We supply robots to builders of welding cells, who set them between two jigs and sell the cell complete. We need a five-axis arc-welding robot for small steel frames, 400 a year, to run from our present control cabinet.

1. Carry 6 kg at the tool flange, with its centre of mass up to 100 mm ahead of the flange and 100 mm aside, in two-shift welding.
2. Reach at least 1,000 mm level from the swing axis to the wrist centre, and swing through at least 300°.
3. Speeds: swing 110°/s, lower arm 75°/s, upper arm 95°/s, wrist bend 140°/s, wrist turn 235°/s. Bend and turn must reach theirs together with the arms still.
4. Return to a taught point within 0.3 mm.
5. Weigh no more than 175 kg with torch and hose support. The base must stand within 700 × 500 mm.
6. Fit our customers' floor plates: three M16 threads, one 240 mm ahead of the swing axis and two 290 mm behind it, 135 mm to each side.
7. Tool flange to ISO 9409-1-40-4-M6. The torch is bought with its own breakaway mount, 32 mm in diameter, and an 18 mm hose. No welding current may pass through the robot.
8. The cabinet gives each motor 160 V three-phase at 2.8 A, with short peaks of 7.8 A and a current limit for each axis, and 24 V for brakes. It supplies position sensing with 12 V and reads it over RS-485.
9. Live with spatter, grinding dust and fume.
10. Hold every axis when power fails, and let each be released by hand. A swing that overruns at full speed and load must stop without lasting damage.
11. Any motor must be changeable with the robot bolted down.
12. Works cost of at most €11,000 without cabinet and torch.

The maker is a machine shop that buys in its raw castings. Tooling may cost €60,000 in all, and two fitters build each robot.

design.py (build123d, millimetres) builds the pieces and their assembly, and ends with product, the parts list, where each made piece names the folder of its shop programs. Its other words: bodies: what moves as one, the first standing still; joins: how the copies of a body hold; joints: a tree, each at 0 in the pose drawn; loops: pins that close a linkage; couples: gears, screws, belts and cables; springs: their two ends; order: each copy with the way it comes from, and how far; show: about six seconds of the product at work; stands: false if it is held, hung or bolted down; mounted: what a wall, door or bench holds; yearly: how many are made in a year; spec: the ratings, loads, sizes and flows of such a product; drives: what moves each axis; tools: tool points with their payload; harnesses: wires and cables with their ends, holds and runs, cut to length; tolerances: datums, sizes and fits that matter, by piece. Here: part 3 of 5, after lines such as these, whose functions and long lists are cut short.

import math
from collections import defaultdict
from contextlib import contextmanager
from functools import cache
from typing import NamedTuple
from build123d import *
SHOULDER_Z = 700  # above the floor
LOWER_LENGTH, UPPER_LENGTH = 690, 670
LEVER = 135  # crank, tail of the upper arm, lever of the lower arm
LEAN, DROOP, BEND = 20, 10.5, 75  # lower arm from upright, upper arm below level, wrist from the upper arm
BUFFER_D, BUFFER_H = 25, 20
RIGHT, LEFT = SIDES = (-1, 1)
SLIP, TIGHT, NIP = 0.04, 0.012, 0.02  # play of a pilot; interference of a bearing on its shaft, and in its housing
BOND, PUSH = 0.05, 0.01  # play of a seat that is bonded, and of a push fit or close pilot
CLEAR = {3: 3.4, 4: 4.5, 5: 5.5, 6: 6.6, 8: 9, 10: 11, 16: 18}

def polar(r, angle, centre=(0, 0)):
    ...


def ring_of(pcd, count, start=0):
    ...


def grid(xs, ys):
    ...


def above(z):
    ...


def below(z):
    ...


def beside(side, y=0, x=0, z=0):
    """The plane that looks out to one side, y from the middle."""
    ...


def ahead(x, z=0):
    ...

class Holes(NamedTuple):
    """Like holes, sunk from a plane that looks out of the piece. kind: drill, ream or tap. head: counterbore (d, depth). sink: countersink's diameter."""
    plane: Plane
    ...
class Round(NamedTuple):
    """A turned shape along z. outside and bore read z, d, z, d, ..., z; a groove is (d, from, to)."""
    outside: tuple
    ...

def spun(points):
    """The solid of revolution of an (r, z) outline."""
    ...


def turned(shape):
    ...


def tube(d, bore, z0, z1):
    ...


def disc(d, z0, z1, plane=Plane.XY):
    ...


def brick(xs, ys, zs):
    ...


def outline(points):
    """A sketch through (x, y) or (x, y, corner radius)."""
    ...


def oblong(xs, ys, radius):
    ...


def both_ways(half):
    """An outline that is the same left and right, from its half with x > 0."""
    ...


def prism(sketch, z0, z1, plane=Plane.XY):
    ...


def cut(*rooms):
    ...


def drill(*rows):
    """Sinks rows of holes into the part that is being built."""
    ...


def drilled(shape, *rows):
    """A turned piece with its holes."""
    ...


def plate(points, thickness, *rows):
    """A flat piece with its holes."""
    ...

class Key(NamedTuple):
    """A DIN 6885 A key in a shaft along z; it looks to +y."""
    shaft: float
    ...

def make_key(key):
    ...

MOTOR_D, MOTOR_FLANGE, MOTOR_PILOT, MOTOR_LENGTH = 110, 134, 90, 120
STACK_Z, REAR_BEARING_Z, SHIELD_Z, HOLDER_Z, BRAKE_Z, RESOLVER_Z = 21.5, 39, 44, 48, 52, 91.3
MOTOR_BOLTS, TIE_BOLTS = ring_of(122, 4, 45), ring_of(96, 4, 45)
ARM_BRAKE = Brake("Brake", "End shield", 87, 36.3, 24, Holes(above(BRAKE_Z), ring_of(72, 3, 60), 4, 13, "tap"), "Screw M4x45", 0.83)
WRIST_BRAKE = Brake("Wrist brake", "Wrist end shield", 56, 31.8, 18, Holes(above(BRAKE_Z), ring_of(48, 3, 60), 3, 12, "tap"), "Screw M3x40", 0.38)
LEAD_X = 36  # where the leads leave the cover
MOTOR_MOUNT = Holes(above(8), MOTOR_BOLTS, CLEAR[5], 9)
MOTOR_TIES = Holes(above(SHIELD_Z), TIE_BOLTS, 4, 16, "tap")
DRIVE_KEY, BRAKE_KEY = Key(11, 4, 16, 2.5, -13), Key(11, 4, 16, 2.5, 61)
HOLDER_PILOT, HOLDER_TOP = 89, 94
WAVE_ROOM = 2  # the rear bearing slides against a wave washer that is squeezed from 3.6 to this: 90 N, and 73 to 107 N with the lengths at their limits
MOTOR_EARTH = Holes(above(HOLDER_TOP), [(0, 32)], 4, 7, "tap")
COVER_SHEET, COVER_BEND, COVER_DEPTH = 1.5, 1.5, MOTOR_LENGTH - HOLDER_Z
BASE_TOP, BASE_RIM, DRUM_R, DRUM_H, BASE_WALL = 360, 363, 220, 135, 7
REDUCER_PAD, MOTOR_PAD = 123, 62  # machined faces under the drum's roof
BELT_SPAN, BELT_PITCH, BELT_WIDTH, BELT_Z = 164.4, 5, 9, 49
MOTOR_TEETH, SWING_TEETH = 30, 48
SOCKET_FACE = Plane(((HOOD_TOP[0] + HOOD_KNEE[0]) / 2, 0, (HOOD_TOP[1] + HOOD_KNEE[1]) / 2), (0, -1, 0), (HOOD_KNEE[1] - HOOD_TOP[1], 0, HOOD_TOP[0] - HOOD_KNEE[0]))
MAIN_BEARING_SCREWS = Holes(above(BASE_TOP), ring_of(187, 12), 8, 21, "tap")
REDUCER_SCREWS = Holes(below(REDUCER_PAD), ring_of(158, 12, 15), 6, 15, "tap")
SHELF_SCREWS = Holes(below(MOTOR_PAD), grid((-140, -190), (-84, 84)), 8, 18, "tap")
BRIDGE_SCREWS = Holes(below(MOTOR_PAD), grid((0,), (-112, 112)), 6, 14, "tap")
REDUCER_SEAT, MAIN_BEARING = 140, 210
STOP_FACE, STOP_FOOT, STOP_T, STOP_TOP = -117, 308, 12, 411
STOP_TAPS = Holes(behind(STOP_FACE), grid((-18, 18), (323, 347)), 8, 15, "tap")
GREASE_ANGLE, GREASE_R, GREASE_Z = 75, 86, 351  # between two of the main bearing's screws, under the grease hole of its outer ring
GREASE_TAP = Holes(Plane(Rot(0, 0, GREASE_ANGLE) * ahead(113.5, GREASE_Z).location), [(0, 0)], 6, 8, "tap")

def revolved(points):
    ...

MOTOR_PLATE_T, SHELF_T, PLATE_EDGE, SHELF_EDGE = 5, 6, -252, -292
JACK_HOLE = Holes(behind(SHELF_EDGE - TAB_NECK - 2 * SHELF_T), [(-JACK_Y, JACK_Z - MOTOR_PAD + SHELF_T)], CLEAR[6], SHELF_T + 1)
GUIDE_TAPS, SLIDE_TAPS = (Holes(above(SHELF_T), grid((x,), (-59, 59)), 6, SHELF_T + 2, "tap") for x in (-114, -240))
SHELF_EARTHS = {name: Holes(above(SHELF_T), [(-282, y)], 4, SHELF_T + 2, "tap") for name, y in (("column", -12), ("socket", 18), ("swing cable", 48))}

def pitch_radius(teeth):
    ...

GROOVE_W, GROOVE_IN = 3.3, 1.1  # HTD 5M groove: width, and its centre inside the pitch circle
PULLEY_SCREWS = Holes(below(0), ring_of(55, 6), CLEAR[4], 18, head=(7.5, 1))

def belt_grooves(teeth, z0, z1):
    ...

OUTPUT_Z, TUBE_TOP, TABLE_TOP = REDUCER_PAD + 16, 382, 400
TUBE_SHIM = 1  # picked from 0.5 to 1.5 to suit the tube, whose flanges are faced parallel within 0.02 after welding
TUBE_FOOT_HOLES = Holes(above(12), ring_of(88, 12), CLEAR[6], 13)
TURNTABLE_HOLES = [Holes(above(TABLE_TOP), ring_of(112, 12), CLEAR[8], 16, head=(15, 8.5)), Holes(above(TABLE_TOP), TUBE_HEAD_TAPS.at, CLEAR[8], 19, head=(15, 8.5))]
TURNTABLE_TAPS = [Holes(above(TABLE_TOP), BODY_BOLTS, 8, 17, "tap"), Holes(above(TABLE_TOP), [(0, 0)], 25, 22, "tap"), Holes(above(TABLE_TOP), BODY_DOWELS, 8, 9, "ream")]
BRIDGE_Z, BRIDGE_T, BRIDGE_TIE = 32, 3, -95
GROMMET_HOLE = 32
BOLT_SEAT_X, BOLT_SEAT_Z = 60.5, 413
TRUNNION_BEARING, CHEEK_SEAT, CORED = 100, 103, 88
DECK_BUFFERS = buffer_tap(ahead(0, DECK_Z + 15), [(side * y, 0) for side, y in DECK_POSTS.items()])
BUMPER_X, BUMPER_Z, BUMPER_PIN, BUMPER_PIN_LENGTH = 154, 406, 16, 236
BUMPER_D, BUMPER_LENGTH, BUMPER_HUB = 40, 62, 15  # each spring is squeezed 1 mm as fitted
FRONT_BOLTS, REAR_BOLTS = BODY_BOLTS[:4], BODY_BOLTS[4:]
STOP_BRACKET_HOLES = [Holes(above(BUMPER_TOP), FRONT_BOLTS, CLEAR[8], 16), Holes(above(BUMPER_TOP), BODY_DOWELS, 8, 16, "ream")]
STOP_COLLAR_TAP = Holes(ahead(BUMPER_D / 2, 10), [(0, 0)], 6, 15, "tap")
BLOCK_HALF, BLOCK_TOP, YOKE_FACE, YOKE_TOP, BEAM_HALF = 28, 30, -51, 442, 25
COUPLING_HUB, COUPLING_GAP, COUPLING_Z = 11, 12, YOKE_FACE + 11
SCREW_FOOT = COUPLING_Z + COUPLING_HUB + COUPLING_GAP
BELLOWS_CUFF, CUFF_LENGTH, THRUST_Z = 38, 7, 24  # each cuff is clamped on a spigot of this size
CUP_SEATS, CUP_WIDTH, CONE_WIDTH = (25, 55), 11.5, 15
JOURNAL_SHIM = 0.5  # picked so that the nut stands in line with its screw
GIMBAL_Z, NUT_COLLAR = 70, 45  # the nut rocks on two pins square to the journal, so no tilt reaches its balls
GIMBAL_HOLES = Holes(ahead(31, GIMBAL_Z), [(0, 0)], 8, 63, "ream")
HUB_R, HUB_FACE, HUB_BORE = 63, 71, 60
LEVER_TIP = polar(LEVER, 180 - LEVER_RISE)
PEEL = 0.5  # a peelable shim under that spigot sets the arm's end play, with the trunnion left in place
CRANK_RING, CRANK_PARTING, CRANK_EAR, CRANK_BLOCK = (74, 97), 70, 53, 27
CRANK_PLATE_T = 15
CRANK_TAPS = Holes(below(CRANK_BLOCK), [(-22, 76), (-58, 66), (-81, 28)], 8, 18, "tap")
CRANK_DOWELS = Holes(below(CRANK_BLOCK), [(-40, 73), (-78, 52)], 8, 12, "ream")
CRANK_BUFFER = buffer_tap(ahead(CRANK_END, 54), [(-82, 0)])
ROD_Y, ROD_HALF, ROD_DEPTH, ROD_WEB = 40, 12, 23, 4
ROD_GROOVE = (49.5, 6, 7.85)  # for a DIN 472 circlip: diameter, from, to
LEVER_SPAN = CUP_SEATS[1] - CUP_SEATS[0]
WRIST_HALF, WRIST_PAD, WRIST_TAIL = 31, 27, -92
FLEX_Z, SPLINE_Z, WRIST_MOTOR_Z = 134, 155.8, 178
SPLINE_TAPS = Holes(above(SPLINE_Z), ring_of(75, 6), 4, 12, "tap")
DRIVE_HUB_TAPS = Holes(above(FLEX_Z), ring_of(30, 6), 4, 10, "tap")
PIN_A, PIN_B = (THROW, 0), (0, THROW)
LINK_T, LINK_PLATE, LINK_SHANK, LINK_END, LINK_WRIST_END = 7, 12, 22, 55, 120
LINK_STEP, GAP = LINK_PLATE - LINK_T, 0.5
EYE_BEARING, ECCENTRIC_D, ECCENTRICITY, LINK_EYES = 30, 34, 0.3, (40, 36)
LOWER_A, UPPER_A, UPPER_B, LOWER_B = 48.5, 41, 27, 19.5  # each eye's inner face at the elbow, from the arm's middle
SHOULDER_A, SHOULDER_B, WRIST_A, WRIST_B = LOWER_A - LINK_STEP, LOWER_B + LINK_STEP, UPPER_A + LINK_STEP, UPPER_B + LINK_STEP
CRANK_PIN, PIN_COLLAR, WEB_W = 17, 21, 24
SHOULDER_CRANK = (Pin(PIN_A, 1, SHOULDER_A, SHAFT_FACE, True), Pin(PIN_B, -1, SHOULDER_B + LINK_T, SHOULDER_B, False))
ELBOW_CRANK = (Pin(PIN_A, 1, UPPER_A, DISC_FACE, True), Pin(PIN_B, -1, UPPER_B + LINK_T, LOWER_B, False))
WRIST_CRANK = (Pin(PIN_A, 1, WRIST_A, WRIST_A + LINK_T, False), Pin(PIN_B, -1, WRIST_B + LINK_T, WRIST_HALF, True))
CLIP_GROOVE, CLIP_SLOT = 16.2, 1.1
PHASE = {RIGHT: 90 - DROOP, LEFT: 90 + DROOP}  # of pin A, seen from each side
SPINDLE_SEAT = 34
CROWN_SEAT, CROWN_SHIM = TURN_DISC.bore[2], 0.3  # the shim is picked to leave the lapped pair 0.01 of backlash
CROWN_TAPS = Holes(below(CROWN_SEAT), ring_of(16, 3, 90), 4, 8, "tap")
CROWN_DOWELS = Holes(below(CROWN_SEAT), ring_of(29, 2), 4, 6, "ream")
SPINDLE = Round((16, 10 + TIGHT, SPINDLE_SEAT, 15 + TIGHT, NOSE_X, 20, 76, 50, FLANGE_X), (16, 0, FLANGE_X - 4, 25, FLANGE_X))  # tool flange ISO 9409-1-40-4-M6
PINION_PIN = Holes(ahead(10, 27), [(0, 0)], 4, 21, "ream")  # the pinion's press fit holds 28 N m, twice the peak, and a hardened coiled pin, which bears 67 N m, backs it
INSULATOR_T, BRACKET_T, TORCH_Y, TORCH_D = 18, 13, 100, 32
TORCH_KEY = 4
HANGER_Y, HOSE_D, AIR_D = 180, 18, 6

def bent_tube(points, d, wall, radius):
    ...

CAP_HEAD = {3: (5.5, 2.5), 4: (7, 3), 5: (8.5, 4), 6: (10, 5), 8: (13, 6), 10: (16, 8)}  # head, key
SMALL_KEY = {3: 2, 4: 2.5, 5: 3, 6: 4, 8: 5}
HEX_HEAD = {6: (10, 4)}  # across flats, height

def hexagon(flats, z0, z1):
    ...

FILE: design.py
@cache
def make_screw(standard, d, length):
    r, tip = d / 2, 0.12 * d
    shank = [(0, -length), (r - tip, -length), (r, tip - length)]
    with BuildPart() as screw:
        if standard == "ISO4762":
            head = CAP_HEAD[d][0] / 2
            add(spun(shank + [(r, 0), (head, 0), (head, 0.9 * d), (head - 0.08 * d, d), (0, d)]))
            cut(hexagon(CAP_HEAD[d][1], 0.45 * d, d))
        elif standard == "ISO7380":
            add(revolved(shank + [(r, 0), (0.95 * d, 0), (0.95 * d, 0.08 * d), (0.66 * d, 0.55 * d, 0.5 * d), (0, 0.55 * d)]))
            cut(hexagon(SMALL_KEY[d], 0.22 * d, d))
        elif standard == "ISO4017":
            add([spun(shank + [(r, 0), (0, 0)]), hexagon(HEX_HEAD[d][0], 0, HEX_HEAD[d][1])])
        elif standard == "ISO10642":
            add(spun(shank + [(r, -0.62 * d), (1.12 * d, 0), (0, 0)]))
            cut(hexagon(SMALL_KEY[d], -0.44 * d, 0))
        else:
            add(spun(shank + [(r, 0), (0, 0)]))
            cut(hexagon(r, -0.58 * d, 0))
    return screw.part


GUIDE_SHOULDER = MOTOR_PLATE_T + 0.1


def make_guide_screw():
    with BuildPart() as screw:
        add(turned(Round((-9, 6, 0, 8, GUIDE_SHOULDER, 13, GUIDE_SHOULDER + 3.1))))
        cut(brick((-7, 7), (-0.8, 0.8), (GUIDE_SHOULDER + 1.6, GUIDE_SHOULDER + 4)))
    return screw.part


def make_grease_nipple():
    with BuildPart() as nipple:
        add([spun([(0, -5.5), (2.4, -5.5), (3, -4.9), (3, 3), (2.45, 4.4), (2.45, 5.8), (3.25, 6.8), (3.25, 7.9), (1.6, 10.5), (0, 10.5)]), Rot(0, 0, 30) * hexagon(7, 0, 3)])
        cut(disc(2.5, -5.5, 3), disc(2, 10, 11))
        with Locations((0, 0, 9.6)):
            Sphere(0.9)  # the ball that shuts it
    return nipple.part


@cache
def make_dowel(d, length):
    r, c = d / 2, d / 10
    return spun([(0, 0), (r - c, 0), (r, c), (r, length - c), (r - c, length), (0, length)])


def make_coiled_pin(d, length):
    """It is 0.2 larger when free, and springs against its hole."""
    return make_dowel(d + 0.04, length)


BEARINGS = {  # bore, outside, width, as bought; all are sealed, and those that are pressed on both rings have C3 clearance
    "6903": (17, 30, 7, "full-complement ball bearing 6903-2RS MAX C3, 17 x 30 x 7, static 3.7 kN"), "6204": (20, 47, 14, "ball bearing 6204-2RS, 20 x 47 x 14, static 6.6 kN"),
    "6002": (15, 32, 9, "ball bearing 6002-2RS C3, 15 x 32 x 9, static 2.85 kN"), "6005": (25, 47, 12, "ball bearing 6005-2RS C3, 25 x 47 x 12, static 5.85 kN"),
    "3205": (25, 52, 20.6, "double row angular contact ball bearing 3205-2RS C2, 25 x 52 x 20.6, static 14.3 kN"),
    "32005": (25, 47, CONE_WIDTH, "tapered roller bearing 32005 X, 25 x 47 x 15, sealed on one side, static 32.5 kN"),
    "7202": (15, 35, 11, "angular contact ball bearing 7202 B, 15 x 35 x 11, 8.3 kN"), "6810": (50, 65, 7, "thin section bearing 50 x 65 x 7, radial, C3, 6.1 kN"),
    "6812": (60, 78, 10, "thin section bearing 60 x 78 x 10, radial, C3, 11.4 kN"), "6816": (80, 100, 10, "thin section bearing 80 x 100 x 10, radial, C3, 15 kN"),
    "71816": (80, 100, 10, "angular contact ball bearing 71816 AC, 80 x 100 x 10, 25 degrees, matched for preload, static 17 kN")}


def raceway(track, width):
    """The groove by which the balls hold the two rings together"""
    return [(track, 0.3 * width), (track - 0.8, width / 2), (track, 0.7 * width)]


@cache
def make_inner_ring(size):
    bore, d, b, _ = BEARINGS[size]
    r, track = bore / 2, bore / 2 + 0.16 * (d - bore)
    return spun([(r, 0.3), (r + 0.3, 0), (track, 0), *raceway(track, b), (track, b), (r + 0.3, b), (r, b - 0.3)])


@cache
def make_outer_ring(size):
    """With the balls and their shields."""
    bore, d, b, _ = BEARINGS[size]
    r, shield, track = d / 2, d / 2 - 0.16 * (d - bore), bore / 2 + 0.16 * (d - bore) + 0.05
    return spun([(track, 0.3), (shield, 0.3), (shield, 0), (r - 0.3, 0), (r, 0.3), (r, b - 0.3), (r - 0.3, b), (shield, b), (shield, b - 0.3), (track, b - 0.3), *raceway(track, b)[::-1]])


def make_cone():
    r = BEARINGS["32005"][0] / 2
    return spun([(r, 0.3), (r + 0.3, 0), (16, 0), (18.5, CONE_WIDTH), (r + 0.6, CONE_WIDTH), (r, CONE_WIDTH - 0.6)])


def make_cup():
    """With the rollers and the seal."""
    r = BEARINGS["32005"][1] / 2
    return spun([(16.1, 0.3), (20, 0.3), (20, 0), (r - 0.3, 0), (r, 0.3), (r, CUP_WIDTH - 0.3), (r - 0.3, CUP_WIDTH), (22, CUP_WIDTH), (22, 14), (18.4, 14)])


def make_wave_washer():
    sheet = 0.4
    rise = (WAVE_ROOM + 0.2 - sheet) / 2
    rims = [Edge.make_spline([(*polar(d / 2, a), rise + polar(rise, 3 * a)[0]) for a in range(0, 360, 10)], periodic=True) for d in (25.6, 31.6)]
    with BuildPart() as washer:
        extrude(Face.make_surface_from_curves(*rims), sheet, dir=(0, 0, 1))
    return washer.part


def make_buffer():
    return revolved([(0, -10), (3, -10), (3, 0), (BUFFER_D / 2, 0), (BUFFER_D / 2, BUFFER_H, 2), (0, BUFFER_H)])


def make_nut_buffer():
    return turned(Round((0, 34, BUFFER_H), (0, 23, BUFFER_H)))


def make_stop_pin():
    return turned(Round((-BUMPER_PIN_LENGTH / 2, BUMPER_PIN, BUMPER_PIN_LENGTH / 2)))


def make_swing_buffer():
    return turned(Round((0, BUMPER_D, BUMPER_LENGTH), (0, BUMPER_PIN + 0.5, BUMPER_LENGTH)))


BUTTON_DEPTH = 20


def make_brake_button():
    """Its collar stands above the cap, so that only a finger presses it."""
    return spun([(0, -BUTTON_DEPTH), (5, -BUTTON_DEPTH), (5, -10), (6, -10), (6, 0), (10, 0), (10, 9), (8.5, 9), (8, 2), (0, 2)])


def make_button_cap():
    return revolved([(0, 2), (3, 2), (3, 4), (6.5, 4), (6.5, 7, 1), (0, 7)])


CIRCLIPS = {17: (CLIP_GROOVE, 1, 2.3, 3.8, 3.6, 3.4), 25: (23.9, 1.2, 3, 4.4, 4, 4.2)}  # DIN 471: groove, thickness, width, lug's height and width, gap


@cache
def make_circlip(d):
    groove, t, width, lug_high, lug_wide, gap = CIRCLIPS[d]
    inner, across = groove / 2, (gap + lug_wide) / 2
    with BuildPart() as clip:
        with BuildSketch() as flat:
            with Locations((0, 0.2 * width)):
                Circle(inner + 0.8 * width)
            with Locations(*grid((-across, across), (-0.6 * inner,))):
                Rectangle(lug_wide, inner + lug_high, align=(Align.CENTER, Align.MAX))
            Circle(inner + lug_high, mode=Mode.INTERSECT)
            Circle(inner, mode=Mode.SUBTRACT)
            Rectangle(gap, inner + 2 * lug_high, align=(Align.CENTER, Align.MAX), mode=Mode.SUBTRACT)
            with Locations(*grid((-across, across), (-math.sqrt((inner + lug_high - lug_wide / 2) ** 2 - across ** 2),))):
                Circle(lug_wide / 4, mode=Mode.SUBTRACT)  # for the pliers
        extrude(amount=t)
    return clip.part


def make_bore_circlip():
    r = ROD_GROOVE[0] / 2
    with BuildPart() as clip:
        with BuildSketch():
            Circle(r)
            with Locations((0, -1)):
                Circle(r - 3.4, mode=Mode.SUBTRACT)
            with Locations((0, 6.4 - r)):
                Rectangle(22, 7, align=(Align.CENTER, Align.MAX))
            Circle(r, mode=Mode.INTERSECT)
            Rectangle(11, r, align=(Align.CENTER, Align.MAX), mode=Mode.SUBTRACT)
            with Locations(*grid((-8, 8), (4 - r,))):
                Circle(1.25, mode=Mode.SUBTRACT)  # for the pliers
        extrude(amount=1.75)
    return clip.part


@cache
def make_seal(shaft, d, width):
    """A lip seal; the open side looks to +z."""
    r, out, lip = shaft / 2, d / 2, 0.15 * (d - shaft)
    return spun([(r + lip / 2, 0), (out - 0.3, 0), (out, 0.3), (out, width - 0.3), (out - 0.3, width), (out - lip, width), (out - lip, lip), (r + 1.4 * lip, lip), (r + lip, width - 1), (r, width - 1), (r, width - 2)])


def make_harness_grommet():
    with BuildPart() as grommet:
        add([disc(GROMMET_HOLE + 6, z, z + 2.5) for z in (-2.5, BRIDGE_T)])
        fillet(grommet.edges().filter_by(GeomType.CIRCLE), 1)
        add(disc(GROMMET_HOLE, 0, BRIDGE_T))
        cut(disc(25, -3, BRIDGE_T + 3))
    return grommet.part


LEAD_D, HARNESS_D = 9, 15  # the glands' seals, drawn tight
RISER_H = 24  # lifts the harness gland's nut level with the body's window, where a spanner reaches it


@cache
def make_gland(thread, flats, bore):
    with BuildPart() as gland:
        add([disc(thread, -8, 0), hexagon(flats, 0, 4), disc(thread, 4, 7), hexagon(flats, 7, 14)])
        add(revolved([(0, 14), (flats / 2 - 0.5, 14), (flats / 2 - 0.5, 20, 4), (0, 20)]))
        cut(disc(bore, -8, 20), disc(thread - 5, -8, 6))
    return gland.part


def make_gland_riser():
    with BuildPart() as riser:
        add([disc(25, -8, 0), hexagon(29, 0, RISER_H)])
        cut(disc(20, -8, RISER_H), disc(25, RISER_H - 10, RISER_H))
    return riser.part


def make_gland_nut():
    with BuildPart() as nut:
        add(hexagon(19, 0, 4))
        cut(disc(16, 0, 4))
    return nut.part


STANDOFF_H = 8


def make_standoff():
    with BuildPart() as standoff:
        add([hexagon(5.5, 0, STANDOFF_H), disc(3, -6, 0)])
        cut(disc(3, 2, STANDOFF_H))
    return standoff.part


def make_shim():
    return tube(24, CRANK_PIN + 0.1, 0, GAP)


def make_journal_shim():
    return tube(35, 25.1, 0, JOURNAL_SHIM)


def make_trunnion_shim():
    return tube(TRUNNION_BEARING - 0.2, 94, 0, PEEL)


PIN_PULLER, GIMBAL_PULLER = Holes(above(30), [(0, 0)], 6, 12, "tap"), Holes(above(16), [(0, 0)], 4, 5, "tap")


def make_pull_pin(d, puller):
    with BuildPart() as pin:
        add(make_dowel(d, puller.plane.origin.Z))
        drill(puller)
    return pin.part


def make_pivot_bush():
    return spun([(6.02, -8), (6.7, -8), (7, -7.4), (7, 0), (10, 0), (10, 0.95), (6.02, 0.95)])


def make_lock_nut():
    with BuildPart() as nut:
        add(tube(25, 15, 0, 6))
        cut(*[Rot(0, 0, 90 * k) * brick((10.5, 14), (-2, 2), (0, 6)) for k in range(4)])
    return nut.part


CLIP_REACH, CLIP_TAB, GUIDE_D = 13, 2, 28


def clip_loop(bore):
    return Plane((0, CLIP_REACH + bore / 2, bore / 2 + 2), (0, 1, 0), (1, 0, 0))


def make_hose_clip(bore, screw=6):
    """A rubber-lined P-clip: its tab lies on z = 0, its loop runs along x."""
    with BuildPart() as clip:
        add([brick((-7.5, 7.5), (-8, CLIP_REACH + bore / 2), (0, CLIP_TAB)), disc(bore + 3.9, -7.5, 7.5, clip_loop(bore))])
        cut(disc(bore, -8, 8, clip_loop(bore)), disc(screw + 0.4, 0, CLIP_TAB))
    return clip.part


def make_plug(d, wall):
    r = d / 2 - wall  # its ribs, as they lie in the tube
    return revolved([(0, -8), (r - 1, -8), (r, -6), (r, 0), (d / 2 - 0.2, 0), (d / 2 - 0.2, 3, 2), (0, 3)])


WASHER_T = 1.6


def make_washer():
    return tube(12, 6.4, 0, WASHER_T)


LOCK_WASHER_T, LUG_T = 0.5, 1  # under an earth screw's head


def make_lock_washer():
    return tube(8, 4.3, 0, LOCK_WASHER_T)


FRAME_WASHER_T = 0.8


def make_frame_washer():
    return tube(15, 8.4, 0, FRAME_WASHER_T)  # its teeth bite through the paint and earth the hose frame


def make_knob():
    return revolved([(0, -12), (3, -12), (3, 0), (6, 0), (6, 3), (4, 5), (4, 15), (8, 17, 2), (8, 30, 7), (0, 30)])


def make_air_fitting():
    with BuildPart() as fitting:
        add([disc(8, -7, 0), hexagon(17, 0, 8), turned(Round((8, 15, 22, 11, 26)))])
        cut(disc(4, -7, 26), disc(AIR_D, 12, 26))
    return fitting.part


# ---------------------------------------------------------------- bought units
STACK, END_WINDING = 13, 5.5


def make_stator_stack():
    with BuildPart() as stack:
        add(turned(Round((0, 85, STACK), (0, 63, STACK))))
        cut(*[Rot(0, 0, 20 * k + 10) * brick((30, 34), (-1, 1), (0, STACK)) for k in range(18)])
    return stack.part


def make_end_winding():
    return revolved([(32.5, 0), (40.3, 0), (40.3, END_WINDING, 2), (32.5, END_WINDING, 2)])


def make_rotor():
    with BuildPart() as rotor:
        add(turned(Round((0, 61.8, STACK), (0, 51, STACK))))
        cut(*[Rot(0, 0, 18 * k) * brick((28.5, 32), (-0.5, 0.5), (0, STACK)) for k in range(20)])
    return rotor.part


def make_brake_body(size):
    with BuildPart() as brake:
        add([turned(Round((6, size.d - 1, 11, size.d, size.length), (6, size.hub + 1, size.length))), *[Pos(at) * disc(size.taps.d + 2.5, 0, 7) for at in size.taps.at]])
        drill(Holes(above(size.length), size.taps.at, size.taps.d + 0.3, size.length))
    return brake.part


def make_brake_disc(size):
    with BuildPart() as rotor:
        add([tube(round(0.71 * size.d), 11, 0.05, 5.95), tube(size.hub, 11, 0.05, 18)])
        cut(BRAKE_KEY.in_hub(0, 18))
    return rotor.part


def make_resolver_stator():
    return turned(Round((0, 37, 16), (0, 21, 16)))


def make_resolver_rotor():
    return turned(Round((0, 20.2, 17), (0, 10, 17)))


def make_main_outer_ring():
    with BuildPart() as ring:
        add(spun([(74, 0), (104, 0), (105, 1), (105, 24), (104, 25), (74, 25), (74, 19.5), (81, 12.5), (74, 5.5)]))
        drill(Holes(above(25), MAIN_BEARING_SCREWS.at, 9, 25, head=(14, 8.6)), Holes(below(0), [polar(GREASE_R, -GREASE_ANGLE)], 3, 14))
        cut(Rot(0, 0, GREASE_ANGLE) * disc(2.5, 74, GREASE_R, ahead(0, 12.5)))
    return ring.part


MAIN_INNER_TAPS = Holes(above(25), TURNTABLE_HOLES[0].at, 8, 25, "tap")


def make_main_inner_ring():
    with BuildPart() as ring:
        add(spun([(45, 1), (46, 0), (73.5, 0), (73.5, 5.5), (73.9, 5.5), (80.9, 12.5), (73.9, 19.5), (73.5, 19.5), (73.5, 25), (46, 25), (45, 24)]))
        drill(MAIN_INNER_TAPS)
    return ring.part


REDUCER_OUTPUT_TAPS = Holes(above(30), TUBE_FOOT_HOLES.at, 6, 10, "tap")
REDUCER_INPUT_TAPS = Holes(below(-48), PULLEY_SCREWS.at, 4, 4.5, "tap")


def make_reducer_housing():
    return drilled(Round((-40, REDUCER_SEAT - SLIP, 0, 175, 14, REDUCER_SEAT - SLIP, 29), (-40, 55.4, 2, 118.4, 29)), Holes(below(0), REDUCER_SCREWS.at, CLEAR[6], 14))


def make_reducer_output():
    return drilled(Round((2.1, 118, 30), (2.1, 55.4, 30)), REDUCER_OUTPUT_TAPS)


def make_reducer_input():
    return drilled(Round((-48, 64 - SLIP, -40.2, 55, 31), (-48, 46, 31)), REDUCER_INPUT_TAPS)


def make_motor_pulley():
    """In the motor's frame."""
    with BuildPart() as pulley:
        add(turned(Round((-25, 52, -23.5, 46.6, -12.5, 52, -11, 23, -3), (-25, 11, -3))))
        cut(belt_grooves(MOTOR_TEETH, -23.5, -12.5), DRIVE_KEY.in_hub(-25, -3), disc(4, 0, 12, ahead(0, -7)))
    return pulley.part


def make_belt():
    """Round the swing pulley at the origin and the motor's behind it."""
    big, small = pitch_radius(SWING_TEETH), pitch_radius(MOTOR_TEETH)
    leaves = 90 + math.degrees(math.asin((big - small) / BELT_SPAN))

    def loop(out):
        a, b = [polar(big + out, t) for t in (-leaves, 0, leaves)], [polar(small + out, t, (-BELT_SPAN, 0)) for t in (leaves, 180, -leaves)]
        return Wire([Edge.make_three_point_arc(*a), Edge.make_line(a[2], b[0]), Edge.make_three_point_arc(*b), Edge.make_line(b[2], a[0])])

    pitch_line = loop(0)
    teeth, first = round(pitch_line.length / BELT_PITCH), big * math.radians(leaves) / pitch_line.length
    spots = [(first + k / teeth) % 1 for k in range(teeth)]
    with BuildPart() as belt:
        with BuildSketch():
            add(Face(loop(1.2)))
            add(Face(loop(-0.55)), mode=Mode.SUBTRACT)
            with Locations(*[pitch_line @ s + Vector(0, 0, 1).cross(pitch_line % s) * (GROOVE_IN - 0.1) for s in spots]):
                Circle(1.5)
        extrude(amount=BELT_WIDTH / 2, both=True)
    return belt.part


def make_circular_spline():
    return drilled(Round((0, 85 - PUSH, 10), (0, 63.6, 10)), Holes(above(10), SPLINE_TAPS.at, CLEAR[4], 10))


FLEX_BOSS = 5.3


def make_flexspline():
    low = FLEX_Z - SPLINE_Z
    with BuildPart() as cup:
        add(spun([(10, low), (20, low), (20, low + 0.4), (28.5, low + 0.4), (31.2, low + 3), (31.2, -0.8), (31.6, 0), (31.6, 10), (30.4, 10), (30.4, low + 3.4),
                  (28.1, low + 1.2), (20, low + 1.2), (20, low + FLEX_BOSS), (10, low + FLEX_BOSS)]))
        drill(Holes(above(low + FLEX_BOSS), DRIVE_HUB_TAPS.at, CLEAR[4], 6))
    return cup.part


def make_wave_generator():
    with BuildPart() as plug:
        add([tube(60.4, 11, 0, 9.7), tube(23, 11, 0, 18)])
        cut(tube(55.6, 48.4, 7, 10), DRIVE_KEY.in_hub(0, 18), disc(4, 0, 12, ahead(0, 14)))
    return plug.part


SCREW_TOP = YOKE_TOP + 5
SCREW_KEY = Key(11, 4, 10, 2.5, SCREW_FOOT + 6)
NUT_ENDS = (GIMBAL_Z - 43, GIMBAL_Z + 8)
NUT_PORT = Holes(beside(RIGHT, NUT_COLLAR / 2, 0, GIMBAL_Z), [(0, 0)], 6, 7.5, "tap")  # for grease


def make_ball_screw():
    with BuildPart() as screw:
        add(turned(Round((SCREW_FOOT, 11, -5, 15, THRUST_Z, 20, SCREW_TOP, 15, SCREW_TOP + 9))))
        cut(SCREW_KEY.floor.location * make_key(SCREW_KEY._replace(width=SCREW_KEY.width - NIP)))
    return screw.part


def make_ball_nut():
    with BuildPart() as nut:
        add(turned(Round((NUT_ENDS[0], 36, GIMBAL_Z - 8, NUT_COLLAR, NUT_ENDS[1]), (NUT_ENDS[0], 20.1, NUT_ENDS[1]))))
        cut(*[Rot(0, 0, turn) * disc(GIMBAL_HOLES.d + PUSH, 14.5, 25, ahead(0, GIMBAL_Z)) for turn in (0, 180)])
        cut(disc(3, -NUT_COLLAR / 2, 0, NUT_PORT.plane))
        drill(NUT_PORT)
    return nut.part


COUPLING_SCREW = beside(LEFT, 0, 0, COUPLING_HUB / 2)


def jaws(angles, z0, z1):
    with BuildPart() as solid:
        add([prism(outline([polar(r, middle + turn) for r, turn in ((2, -24), (16, -24), (16, 24), (2, 24))]), z0, z1) for middle in angles])
        add(tube(25, 12, z0, z1), mode=Mode.INTERSECT)
    return solid.part


def make_coupling():
    """One hub. If the spider fails, its jaws still catch those of the other."""
    with BuildPart() as hub:
        add([turned(Round((0, 25, COUPLING_HUB), (0, 11, COUPLING_HUB))), jaws((45, 225), COUPLING_HUB - 1, COUPLING_HUB + COUPLING_GAP - 1)])
        cut(DRIVE_KEY.in_hub(0, COUPLING_HUB), disc(4, 0, 13, COUPLING_SCREW))
    return hub.part


def make_coupling_spider():
    with BuildPart() as spider:
        add(disc(24.5, 0, COUPLING_GAP))
        cut(jaws(range(45, 360, 90), 0, COUPLING_GAP))
    return spider.part


BEARING_SLEEVE = Round((YOKE_FACE + 3, 35 - 2 * SLIP, THRUST_Z - 22), (YOKE_FACE + 3, 29.5, THRUST_Z - 22))

def make_bearing_sleeve():
    """The motor's pilot clamps the thrust bearings through it; it is faced to suit the measured pair, 0.03 proud."""
    return turned(BEARING_SLEEVE)


class Bellows(NamedTuple):
    """Its bore inside the folds, their number, and its least and greatest length with the cuffs."""
    bore: float
    folds: int
    closed: float
    open: float


BELLOWS = {"lower": Bellows(36, 28, 56, 280), "upper": Bellows(26, 14, 35, 250)}  # from buffer to buffer their rooms are 73 to 252 and 42 to 221 long
BELLOWS_D, BELLOWS_WALL, CUFF_WALL, CLAMP_BAND = 50, 0.6, 1.2, 0.6


def make_bellows(size, length):
    """From its fixed cuff to the one that rides with the nut."""
    rise, depth = (length - 2 * CUFF_LENGTH) / size.folds / 2, (BELLOWS_D - size.bore) / 2
    across = BELLOWS_WALL * math.hypot(rise, depth) / rise

    def skin(cuff, root, crest):
        folds = [(crest if k % 2 else root, CUFF_LENGTH + k * rise) for k in range(1, 2 * size.folds)]
        return [(cuff, 0), (cuff, CUFF_LENGTH), *folds, (cuff, length - CUFF_LENGTH)]

    return spun(skin(BELLOWS_CUFF / 2 + CUFF_WALL, size.bore / 2 + across, BELLOWS_D / 2) + skin(BELLOWS_CUFF / 2, size.bore / 2, BELLOWS_D / 2 - across)[::-1])


def make_bellows_cuff():
    r = BELLOWS_CUFF / 2
    return spun([(r, 0), (r + CUFF_WALL, 0), (r + CUFF_WALL, CUFF_LENGTH), (r, CUFF_LENGTH)])


def make_bellows_clamp():
    """With its ear pinched shut, it squeezes the cuff by 0.2."""
    r = BELLOWS_CUFF / 2 + CUFF_WALL - 0.2
    with BuildPart() as clamp:
        with BuildSketch():
            Circle(r + CLAMP_BAND)
            add(outline(oblong((r - 2, r + 4), (-4, 4), 1.5)))
            add(outline(oblong((r + 2 * CLAMP_BAND, r + 4 - CLAMP_BAND), (CLAMP_BAND - 4, 4 - CLAMP_BAND), 0.9)), mode=Mode.SUBTRACT)
            Circle(r, mode=Mode.SUBTRACT)
        extrude(amount=CUFF_LENGTH / 2, both=True)
    return clamp.part


CROWN_TEETH, PINION_TEETH, BEVEL_MODULE, BEVEL_FACE, BACKLASH = 32, 19, 1.25, 7, 0.01


def bevel_teeth(teeth, mate, first):
    """The toothed cone of a straight bevel gear: its apex is the origin, its back looks to +z."""
    cone, reach = math.atan2(teeth, mate), BEVEL_MODULE / 2 * math.hypot(teeth, mate)
    pitch, toe, pressure = reach * math.tan(cone), 1 - BEVEL_FACE / reach, math.radians(20)
    base = pitch * math.cos(pressure)

    def flank(height):
        r = pitch + height * BEVEL_MODULE
        roll = math.acos(min(base / r, 1))
        half = (math.pi * BEVEL_MODULE - BACKLASH) / 4 / pitch + math.tan(pressure) - pressure - math.tan(roll) + roll
        return r * math.sin(half), r * math.cos(half) - pitch

    def on_cone(across, up, scale=1):
        return Vector(reach * math.sin(cone) + up * math.cos(cone), across, reach * math.cos(cone) - up * math.sin(cone)) * scale

    section = both_ways([flank(h) for h in (-1.5, -0.8, -0.5, -0.25, 0, 0.25, 0.5, 0.75, 1)])
    tooth = Solid.make_loft([Wire.make_polygon([on_cone(*p, scale) for p in section]) for scale in (toe + 0.002, 0.998)], ruled=True)
    rim = [on_cone(0, up * BEVEL_MODULE, scale) for up, scale in ((-2, toe), (-1.25, toe), (-1.25, 1), (-2.4, 1))]
    with BuildPart() as gear:
        add(spun([(0, rim[0].Z), *[(p.X, p.Z) for p in rim], (0, rim[-1].Z)]))
        add([Rot(0, 0, first + 360 * k / teeth) * tooth for k in range(teeth)])
    return gear.part


CROWN_WEB = 11


def make_crown_gear():
    with BuildPart() as gear:
        add([bevel_teeth(CROWN_TEETH, PINION_TEETH, DROOP + BEND - PHASE[LEFT] + 180 / CROWN_TEETH), turned(Round((13.6, 36, 15, 43 - PUSH, CROWN_SEAT - CROWN_SHIM)))])
        cut(disc(24, 0, CROWN_WEB), *[Pos(at) * disc(CROWN_DOWELS.d, 11.8, CROWN_SEAT) for at in CROWN_DOWELS.at])
        drill(Holes(below(CROWN_WEB), CROWN_TAPS.at, CLEAR[4], 7))
    return gear.part


def make_pinion():
    with BuildPart() as gear:
        add([bevel_teeth(PINION_TEETH, CROWN_TEETH, 0), disc(18, 21, SPINDLE_SEAT)])
        cut(disc(SPINDLE.outside[1] - TIGHT, 0, SPINDLE_SEAT))
        drill(PINION_PIN)
    return gear.part


def make_power_socket():
    with BuildPart() as socket:
        add(plate(oblong((-56.5, 56.5), (-21.5, 21.5), 4), 4, Holes(above(4), grid((-51.5, 51.5), (-16, 16)), CLEAR[4], 5)))
        add([prism(outline(oblong((-46, 46), (-21, 21), 4)), 4, 28), brick((-39, 39), (-14, 14), (-12, 0))])
        cut(prism(outline(oblong((-42, 42), (-17, 17), 2)), 12, 28))
        add([Pos(at) * disc(1.6, 12, 24) for at in grid(range(-30, 31, 12), (-9, -3, 3, 9))])
        add([brick((side * 37, side * 38.5), (-5, 5), (12, 27)) for side in SIDES])  # the earth blades make first and break last
        add([disc(5, 21, 25, beside(side, 0, x, 18)) for side in SIDES for x in (-28, 28)])  # pegs for the hood's latches
    return socket.part


def make_signal_socket():
    with BuildPart() as socket:
        add(plate(oblong((-13, 13), (-13, 13), 3), 3, Holes(above(3), ring_of(28, 4, 45), 3.2, 4)))
        add(turned(Round((-12, 20, 10, 21.5, 24))))
        cut(disc(17, 10, 24))
        add([Pos(at) * disc(1, 10, 20) for at in ring_of(10, 6)])
    return socket.part


BATTERY_D, BATTERY_ENDS = 15, (-76, 27)  # from its clip


def make_battery():
    return turned(Round((BATTERY_ENDS[0], BATTERY_D, BATTERY_ENDS[1])))


# The torch's neck hangs in a sprung breakaway mount, which gives way at 6 N m, or 100 N along it, opens the stop circuit at 1 degree, and seats itself again.
# At the wire's tip that is 29 N sideways, with 36 mm to stop in: at most 14 N m on the bend axis and 4 N m on the turn axis, both under their rating
TORCH_TOP, MOUNT_SEAT, NECK_KNEE, NECK_ANGLE = -38, 46, 140, 20


def make_torch_mount():
    """z runs from the bracket toward the work."""
    with BuildPart() as mount:
        add(revolved([(0, TORCH_TOP), (12, TORCH_TOP), (TORCH_D / 2, -22, 3), (TORCH_D / 2, BRACKET_T), (24, BRACKET_T, 1), (24, MOUNT_SEAT + 4, 3), (0, MOUNT_SEAT + 4)]))
        add(brick((PUSH - TORCH_KEY / 2, TORCH_KEY / 2 - PUSH), (-17.8, -15), (0, BRACKET_T)))
        cut(disc(40, MOUNT_SEAT - 6, MOUNT_SEAT), disc(30, MOUNT_SEAT, MOUNT_SEAT + 4))
    return mount.part


def make_torch():
    neck = Pos(0, 0, NECK_KNEE) * Rot(-NECK_ANGLE, 0, 0)
    with BuildPart() as torch:
        add(revolved([(0, MOUNT_SEAT - 6), (20, MOUNT_SEAT - 6), (20, MOUNT_SEAT), (12, MOUNT_SEAT), (12, 62, 3), (10, 66), (0, 66)]))
        add(bent_tube([(0, 0, 60), (0, 0, NECK_KNEE), tuple((neck * Pos(0, 0, 50)).position)], 16, 6, 80))
        add(neck * spun([(0, 44), (10.5, 44), (10.5, 86), (8, 108), (7, 108), (9, 86), (9, 64), (3, 64), (3, 104), (0.6, 106), (0.6, 121), (0, 121)]))
    return torch.part


# ================================================================ the assembly, step by step
# Every screw and stud goes in with medium threadlocker, and every pressed outer ring with retaining compound.
# The body cover, the hatches and the connector plate are bedded on non-setting sealant; gears and ball screws are packed with grease.
# The main bearing and the two ball nuts are greased again through their nipples every 1000 hours.
PLACES, BODIES, JOINS, STEPS, GROUPS = defaultdict(list), defaultdict(list), [], [[]], []
CELL = Rot(0, 0, 90)  # the robot faces +x in its own frames, and +y where it stands
STANDARDS = {"Screw": "ISO4762", "Button screw": "ISO7380", "Sunk screw": "ISO10642", "Set screw": "ISO4026", "Bolt": "ISO4017"}


def point(frame, x=0, y=0, z=0):
    return [round(v, 4) for v in (CELL * frame * Pos(x, y, z)).position]


def way(frame, x=0, y=0, z=1):
    return [round(v, 6) for v in (CELL * frame * Pos(x, y, z)).position - (CELL * frame).position]


def lift(frame, z):
    return frame * Pos(0, 0, z)


def copy(piece, place, body):
    PLACES[piece].append(place)
    BODIES[body].append(f"{piece}-{len(PLACES[piece])}")
    return BODIES[body][-1]


def step(copies, frame, travel, **more):
    """Brings copies in along the frame's z: from its positive side if travel is positive."""
    STEPS[-1].append({"put": list(copies), "from": way(frame, z=math.copysign(1, travel)), "travel": abs(travel), **more})
    return copies


def put(piece, place, body, travel, **joins):
    name, = step([copy(piece, place, body)], place, travel)
    for how, other in joins.items():
        join(name, other, how)
    return name


def join(a, b, how):
    JOINS.append([a, b, how])


@contextmanager
def bench(name, frame=None, travel=0, **more):
    """What is put inside is built aside, and then brought in as one."""
    STEPS.append([])
    yield
    steps = STEPS.pop()
    GROUPS.append({"group": name, "steps": [{"put": steps[0]["put"]}, *steps[1:]]})
    step(["@" + name], frame, travel, **more) if travel else STEPS[-1].append({"put": ["@" + name], **more})


def screws(size, frame, holes, grip, body):
    """Screws into a row of holes, their heads grip above its plane."""
    places = [frame * place for place in holes.places(grip)]
    return step([copy(size, place, body) for place in places], places[0], float(size.split("x")[1]) + 2)


def screws_from_the_side(size, frame, holes, grip, body, heading):
    """Screws that something overhangs: each comes in level, from the way that heading gives for its place."""
    for at, place in zip(holes.at, holes.places(grip)):
        STEPS[-1].append({"put": [copy(size, frame * place, body)], "path": [way(frame, z=float(size.split("x")[1]) + 4), way(frame, *heading(*at), 0)]})


def dowels(size, frame, holes, depth, body, into):
    places = [frame * place for place in holes.places(-depth)]
    for name in step([copy(size, place, body) for place in places], places[0], depth + 2):
        join(name, into, "press")


def bearing(size, place, travel, outer_body, inner_body, housing=None, shaft=None):
    outer, inner = step([copy(f"Bearing {size} outer", place, outer_body), copy(f"Bearing {size} inner", place, inner_body)], place, travel)
    for ring, holder in ((outer, housing), (inner, shaft)):
        if holder:
            join(ring, holder, "press")
    return outer, inner


def key(piece, frame, size, body, shaft):
    return put(piece, frame * size.floor.location, body, 6, press=shaft)


FLOOR, FLIP = Pos(0, 0, 0), Rot(0, 180, 0)
SHOULDER = Pos(0, 0, SHOULDER_Z)
LOWER, CRANK = SHOULDER * Rot(0, LEAN, 0), SHOULDER * Rot(0, DROOP, 0)
ELBOW = Pos(lift(LOWER, LOWER_LENGTH).position)
UPPER = ELBOW * Rot(0, DROOP, 0)
WRIST = UPPER * Pos(UPPER_LENGTH, 0, 0)
TILT = WRIST * Rot(0, BEND, 0)
SPINDLE_AXIS = TILT * ahead(0).location
OUT = {side: beside(side).location for side in SIDES}
ACROSS = way(OUT[LEFT])
WRIST_AXIS = {RIGHT: "bend", LEFT: "turn"}
ARM_AXIS = {RIGHT: "elbow", LEFT: "shoulder"}
AXES = ("swing", "shoulder", "elbow", "bend", "turn")
BRAKES = {axis: WRIST_BRAKE if axis in WRIST_AXIS.values() else ARM_BRAKE for axis in AXES}
WRIST_SETS = {"bend": (100, "Circular spline", "Flexspline", "Wave generator"),  # ratio and pieces of each strain wave set
              "turn": (50, "Turn circular spline", "Turn flexspline", "Turn wave generator")}
MOTORS, UNITS, TRAINS, WAVES, EARTHS, BUTTONS = {}, {}, {}, {}, {}, {}


def buffers(frame, taps, body, sunk=0):
    for place in taps.places(-sunk):
        put("Buffer", frame * place, body, 12)


def earth_screws(frame, taps, body, size="Screw M4x8"):
    """Each earth wire has a screw of its own, on a bare face."""
    for name, tap in taps.items():
        put("Lock washer", frame * tap.places()[0], body, 8)
        EARTHS[name] = (*screws(size, frame, tap, LOCK_WASHER_T + LUG_T, body), frame * tap.places(LOCK_WASHER_T)[0])


def motor(axis, frame, fixed):
    """Builds one servo motor; its shaft is the body "<axis> rotor"."""
    rotor, size = f"{axis} rotor", BRAKES[axis]
    housing = put("Motor housing", frame, fixed, 1)
    front = bearing("6002", lift(frame, 5), 45, fixed, rotor, housing)[1]
    with bench(f"{axis} stator", frame, 35):
        stack, *windings = step([copy("Stator", lift(frame, STACK_Z), fixed), copy("Stator winding", lift(frame, STACK_Z) * FLIP, fixed), copy("Stator winding", lift(frame, STACK_Z + STACK), fixed)], frame, 1)
    join(stack, housing, "glue")
    with bench(f"{axis} shaft", frame, 70):
        shaft = put("Motor shaft", frame, rotor, 1)
        magnets = put("Rotor", lift(frame, STACK_Z), rotor, 90, glue=shaft)
        bearing("6002", lift(frame, REAR_BEARING_Z), 70, fixed, rotor, shaft=shaft)
        key("Key 4x16", frame, BRAKE_KEY, rotor, shaft)
    join(front, shaft, "press")
    put("Wave washer", lift(frame, REAR_BEARING_Z + 9), fixed, 70)
    put(size.shield, frame, fixed, 70)
    put("Seal 15x26", lift(frame, 4) * FLIP, fixed, 30, press=housing)
    put(f"{size.piece} disc", lift(frame, BRAKE_Z), rotor, 60)
    brake = put(size.piece, lift(frame, BRAKE_Z), fixed, 60)
    screws(size.screw, frame, size.taps, size.length, fixed)
    put("Resolver rotor", lift(frame, 90), rotor, 22, glue=shaft)
    with bench(f"{axis} resolver", frame, 65):
        holder = put("Resolver holder", frame, fixed, 1)
        resolver = put("Resolver stator", lift(frame, RESOLVER_Z), fixed, -62, glue=holder)
        earth_screws(frame, {axis: MOTOR_EARTH}, fixed, "Screw M4x6")
    step([copy("Tie sleeve", frame * Pos(*at, HOLDER_TOP), fixed) for at in TIE_BOLTS], frame, 30)
    lead = frame * Pos(LEAD_X, 0, MOTOR_LENGTH)
    with bench(f"{axis} motor cover", frame, 80):
        cover = put("Motor cover", lift(frame, MOTOR_LENGTH - COVER_SHEET) * Rot(180, 0, 0), fixed, 1)
        gland = put("Lead gland", lead, fixed, 12)
        put("Gland nut", lift(lead, -COVER_SHEET - 4), fixed, -75)
    screws("Screw M4x90", frame, MOTOR_TIES, MOTOR_LENGTH - SHIELD_Z, fixed)
    key("Key 4x16", frame, DRIVE_KEY, rotor, shaft)
    MOTORS[axis] = dict(frame=frame, fixed=fixed, shaft=shaft, stator=stack, winding=windings[1], rotor=magnets, brake=brake, resolver=resolver, gland=gland, cover=cover)


def bolt_motor(frame, body, size="Screw M5x16"):
    screws(size, frame, MOTOR_MOUNT, 0, body)


SOCKETS = SOCKET_FACE.location
REDUCER = Pos(0, 0, REDUCER_PAD - 14)
SHELF_AT, SLIDE = lift(FLOOR, MOTOR_PAD - SHELF_T), lift(FLOOR, MOTOR_PAD)
BUMPER = beside(LEFT, 0, BUMPER_X, BUMPER_Z).location


def build_base():
    STEPS[-1].append({"put": [copy("Base", FLOOR, "base")]})
    step([copy("Main bearing outer", lift(FLOOR, BASE_TOP), "base"), copy("Main bearing inner", lift(FLOOR, BASE_TOP), "body")], FLOOR, 20)
    screws("Screw M8x30", FLOOR, MAIN_BEARING_SCREWS, 16.4, "base")
    put("Grease nipple", GREASE_TAP.plane.location, "base", 10)
    with bench("swing reducer", FLOOR, -400):
        step([copy("Swing reducer housing", REDUCER, "base"), copy("Swing reducer output", REDUCER, "body"), copy("Swing reducer input", REDUCER, "swing input")], FLOOR, 1)
        pulley, foot = lift(REDUCER, -65), lift(FLOOR, OUTPUT_Z)
        put("Swing pulley", pulley, "swing input", -10)
        screws("Screw M4x20", pulley, PULLEY_SCREWS, -PULLEY_SCREWS.head[1], "swing input")
        with bench("torque tube", FLOOR, 110):
            put("Tube foot", foot, "body", 1)
            join(put("Torque tube", lift(foot, 8), "body", 10), "Tube foot-1", "weld")  # MAG fillets
            join(put("Tube head", lift(FLOOR, TUBE_TOP - TUBE_SHIM), "body", 10), "Torque tube-1", "weld")
            put("Cable sleeve", foot, "body", 350, press="Tube foot-1")
        screws_from_the_side("Screw M6x20", foot, TUBE_FOOT_HOLES, 0, "body", lambda x, y: (2 * x, 2 * y))
    screws("Screw M6x25", FLOOR, REDUCER_SCREWS, 14, "base")
    with bench("motor shelf", FLOOR, -100):
        put("Motor shelf", SHELF_AT, "base", 1)
        step([copy("Guide screw", SHELF_AT * place, "base") for place in GUIDE_TAPS.places()], FLOOR, 12)
        earth_screws(SHELF_AT, SHELF_EARTHS, "base")
    screws("Screw M8x20", FLOOR, SHELF_SCREWS, SHELF_T, "base")
    frame = SLIDE * Pos(-BELT_SPAN, 0, MOTOR_PLATE_T)
    with bench("swing motor", path=[way(FLOOR, -16, 0, 0), way(FLOOR, z=30), way(FLOOR, -94, 0, 0), way(SOCKETS, z=200)]):
        motor("swing", frame, "base")
        put("Motor plate", SLIDE, "base", -25)
        bolt_motor(frame, "base", "Screw M5x14")
        put("Motor pulley", frame, "swing rotor", -25)
        put("Set screw M4x6", frame * ahead(11.5, -7).location, "swing rotor", 8)
    step([copy("Washer", SHELF_AT * place, "base") for place in SLIDE_TAPS.places(MOTOR_PLATE_T)], FLOOR, 12)
    screws("Screw M6x16", SHELF_AT, SLIDE_TAPS, MOTOR_PLATE_T + WASHER_T, "base")
    screws("Screw M6x50", SHELF_AT, JACK_HOLE, 0, "base")
    STEPS[-1].append({"put": [copy("Belt", lift(FLOOR, BELT_Z), "base")], "in_place": "wound"})  # the endless belt is slipped on with the motor slid inward
    step([copy("Bridge post", Pos(x, y, BRIDGE_Z + BRIDGE_T), "base") for x, y in BRIDGE_SCREWS.at], FLOOR, -70)
    with bench("cable bridge", FLOOR, -40):
        put("Cable bridge", lift(FLOOR, BRIDGE_Z), "base", 1)
        put("Harness grommet", lift(FLOOR, BRIDGE_Z), "base", 10, snap="Cable bridge-1")
    screws("Bolt M6x40", FLOOR, BRIDGE_SCREWS, MOTOR_PAD - BRIDGE_Z, "base")
    put("Tube shim", lift(FLOOR, TUBE_TOP - TUBE_SHIM), "body", 10)
    with bench("turntable", FLOOR, 40):
        put("Turntable", FLOOR, "body", 1)
        put("Wiper seal", lift(FLOOR, BASE_RIM + 9) * FLIP, "body", 10, press="Turntable-1")
        dowels("Dowel 8x32", FLOOR, TURNTABLE_TAPS[2], 8, "body", "Turntable-1")
    screws("Screw M8x20", FLOOR, TURNTABLE_HOLES[0], -8.5, "body")
    screws("Screw M8x20", FLOOR, TURNTABLE_HOLES[1], -8.5, "body")
    put("Swing stop", STOP_TAPS.plane.location, "base", 20)
    screws("Sunk screw M8x25", FLOOR, STOP_TAPS, STOP_T - 0.14, "base")
    put("Gland riser", lift(FLOOR, TABLE_TOP), "body", 12)
    put("Harness gland", lift(FLOOR, TABLE_TOP + RISER_H), "body", 12)
    put("Body", FLOOR, "body", 40)
    screws_from_the_side("Screw M8x25", FLOOR, TURNTABLE_TAPS[0]._replace(at=REAR_BOLTS), BOLT_SEAT_Z - TABLE_TOP, "body", lambda x, y: (2 * x, 0))
    with bench("swing buffer", FLOOR, 40):
        put("Stop bracket", FLOOR, "body", 1)
        step([copy("Swing buffer", lift(outward, BUMPER_HUB), "body") for outward in (BUMPER, BUMPER * FLIP)], FLOOR, 50)
        step([copy("Stop collar", BUMPER, "body")], FLOOR, 70)
        put("Stop pin", BUMPER, "body", BUMPER_PIN_LENGTH)
        screws("Set screw M6x12", BUMPER, STOP_COLLAR_TAP, 0, "body")
    screws("Screw M8x40", FLOOR, STOP_BRACKET_HOLES[0], 0, "body")
    buffers(FLOOR, DECK_BUFFERS, "body")


CRANK_SIDE = CRANK * OUT[RIGHT]
CRANK_EYE = CRANK_SIDE * Pos(-LEVER, 0)
LEVER_EYE = LOWER * beside(LEFT, 0, *LEVER_TIP).location
TAIL_EYE = UPPER * OUT[RIGHT] * Pos(-LEVER, 0)


def build_shoulder():
    """The journals' bearings are pressed in on the bench."""
    with bench("lower arm", LOWER, 200):
        put("Lower arm", LOWER, "lower arm", 1)
        bearing("32005", lift(LEVER_EYE, CUP_SEATS[0]) * FLIP, -60, "lower arm", "shoulder nut", "Lower arm-1")
        put("Lever sleeve", lift(LEVER_EYE, CUP_SEATS[0]), "lower arm", 50)
        put("Lever spacer", lift(LEVER_EYE, CUP_SEATS[0]), "shoulder nut", 50)
        bearing("32005", lift(LEVER_EYE, CUP_SEATS[1]), 20, "lower arm", "shoulder nut", "Lower arm-1")
        build_crank()


def build_crank():
    with bench("crank", CRANK_SIDE, 90):
        put("Crank", CRANK_SIDE, "crank", 1)
        for depth in (20, 10):
            bearing("71816", lift(CRANK_SIDE, CRANK_RING[1] - depth), 25, "crank", "lower arm", "Crank-1")
        put("Trunnion spacer", lift(CRANK_SIDE, HUB_FACE), "lower arm", -60)
        buffers(CRANK_SIDE, CRANK_BUFFER, "crank")
        dowels("Dowel 8x16", CRANK_SIDE, CRANK_DOWELS, 8, "crank", "Crank-1")
        with bench("parallel rod", CRANK_SIDE, -40):
            put("Parallel rod", lift(CRANK_EYE, ROD_Y) * Rot(0, 0, 90 - LEAN + DROOP), "parallel rod", 1)
            bearing("6005", lift(CRANK_EYE, ROD_Y - 6), 25, "parallel rod", "elbow nut", "Parallel rod-1")
            bearing("6005", lift(TAIL_EYE, ROD_Y - 6), 25, "parallel rod", "upper arm", "Parallel rod-1")
            for eye in (CRANK_EYE, TAIL_EYE):
                put("Bore circlip", lift(eye, ROD_Y + ROD_GROOVE[1]), "parallel rod", 8, snap="Parallel rod-1")
        put("Crank plate", lift(CRANK_SIDE, CRANK_BLOCK - CRANK_PLATE_T), "crank", -15)
        screws("Screw M8x30", CRANK_SIDE, CRANK_TAPS, CRANK_PLATE_T, "crank")
        for outward, cheek in ((lift(CRANK_EYE, ROD_Y), "Crank-1"), (lift(CRANK_EYE, ROD_Y) * FLIP, "Crank plate-1")):
            put("Pin spacer", lift(outward, 6), "elbow nut", 25)
            bearing("32005", lift(outward, LEVER_SPAN / 2), 25, "crank", "elbow nut", cheek)


def crank_frame(centre, side):
    return Pos(centre.position) * OUT[side] * Rot(0, 0, PHASE[side])


def rod_train(side):
    """Three return cranks and four rods, from the shoulder (0) over the elbow (1) to the wrist (2)."""
    axis = WRIST_AXIS[side]
    frames = [crank_frame(centre, side) for centre in (SHOULDER, ELBOW, WRIST)]
    discs = [f"{axis} shaft", f"{axis} elbow disc", "wrist" if side == RIGHT else "turn disc"]
    rings, rods = defaultdict(list), []

    def rod(piece, far, label, pin, z, far_z, travel):
        body = f"{axis} {piece.lower()} {label}"
        eyes = {1: frames[1] * Pos(*pin, z), far: frames[far] * Pos(*pin, far_z)}
        along = lift(eyes[far], z - far_z).position - eyes[1].position
        place = Plane(lift(eyes[1], LINK_T * (far_z < z)).position, along, (0, side * (far_z - z), 0)).location
        with bench(body, eyes[1], travel):
            name = put(piece, place, body, 1)
            eccentric = put("Link eccentric", place * Pos(0, ECCENTRICITY), body, 10, glue=name)
            for k, seat in ((1, eccentric), (far, name)):
                rings[k].append(bearing("6903", eyes[k], math.copysign(10, far_z - z), body, discs[k], seat)[1])
        inner, outer = sorted(eyes)
        rods.append((body, discs[outer], point(eyes[outer]), discs[inner], point(eyes[inner])))

    def shim(k, pin, z, travel):
        put("Shim", frames[k] * Pos(*pin, z), discs[k], travel)

    cranks = {1: put("Elbow crank", frames[1], discs[1], 1)}
    rod("Upper link", 2, "A", PIN_A, UPPER_A, WRIST_A, 30)
    shim(1, PIN_A, UPPER_A + LINK_T, 20)
    rod("Lower link", 0, "A", PIN_A, LOWER_A, SHOULDER_A, 30)
    cranks[0], cranks[2] = put("Shoulder crank", frames[0], discs[0], -25), put("Wrist crank", frames[2], discs[2], -25)
    rod("Upper link", 2, "B", PIN_B, UPPER_B, WRIST_B, -30)
    shim(1, PIN_B, UPPER_B - GAP, -20)
    rod("Lower link", 0, "B", PIN_B, LOWER_B, SHOULDER_B, -30)
    for k, (a, b) in enumerate((SHOULDER_CRANK, ELBOW_CRANK)):
        shim(k, PIN_A, a.face - GAP, 10)
        put("Circlip 17", frames[k] * Pos(*PIN_B, b.face - 1), discs[k], -5, snap=cranks[k])
    for z in (WRIST_HALF + GAP, WRIST_HALF):
        shim(2, PIN_B, z, -10)
    put("Circlip 17", frames[2] * Pos(*PIN_A, WRIST_CRANK[0].face), discs[2], 5, snap=cranks[2])
    for k, crank in cranks.items():
        for ring in rings[k]:
            join(ring, crank, "press")
    TRAINS[side] = dict(frames=frames, discs=discs, rods=rods, cranks=cranks)
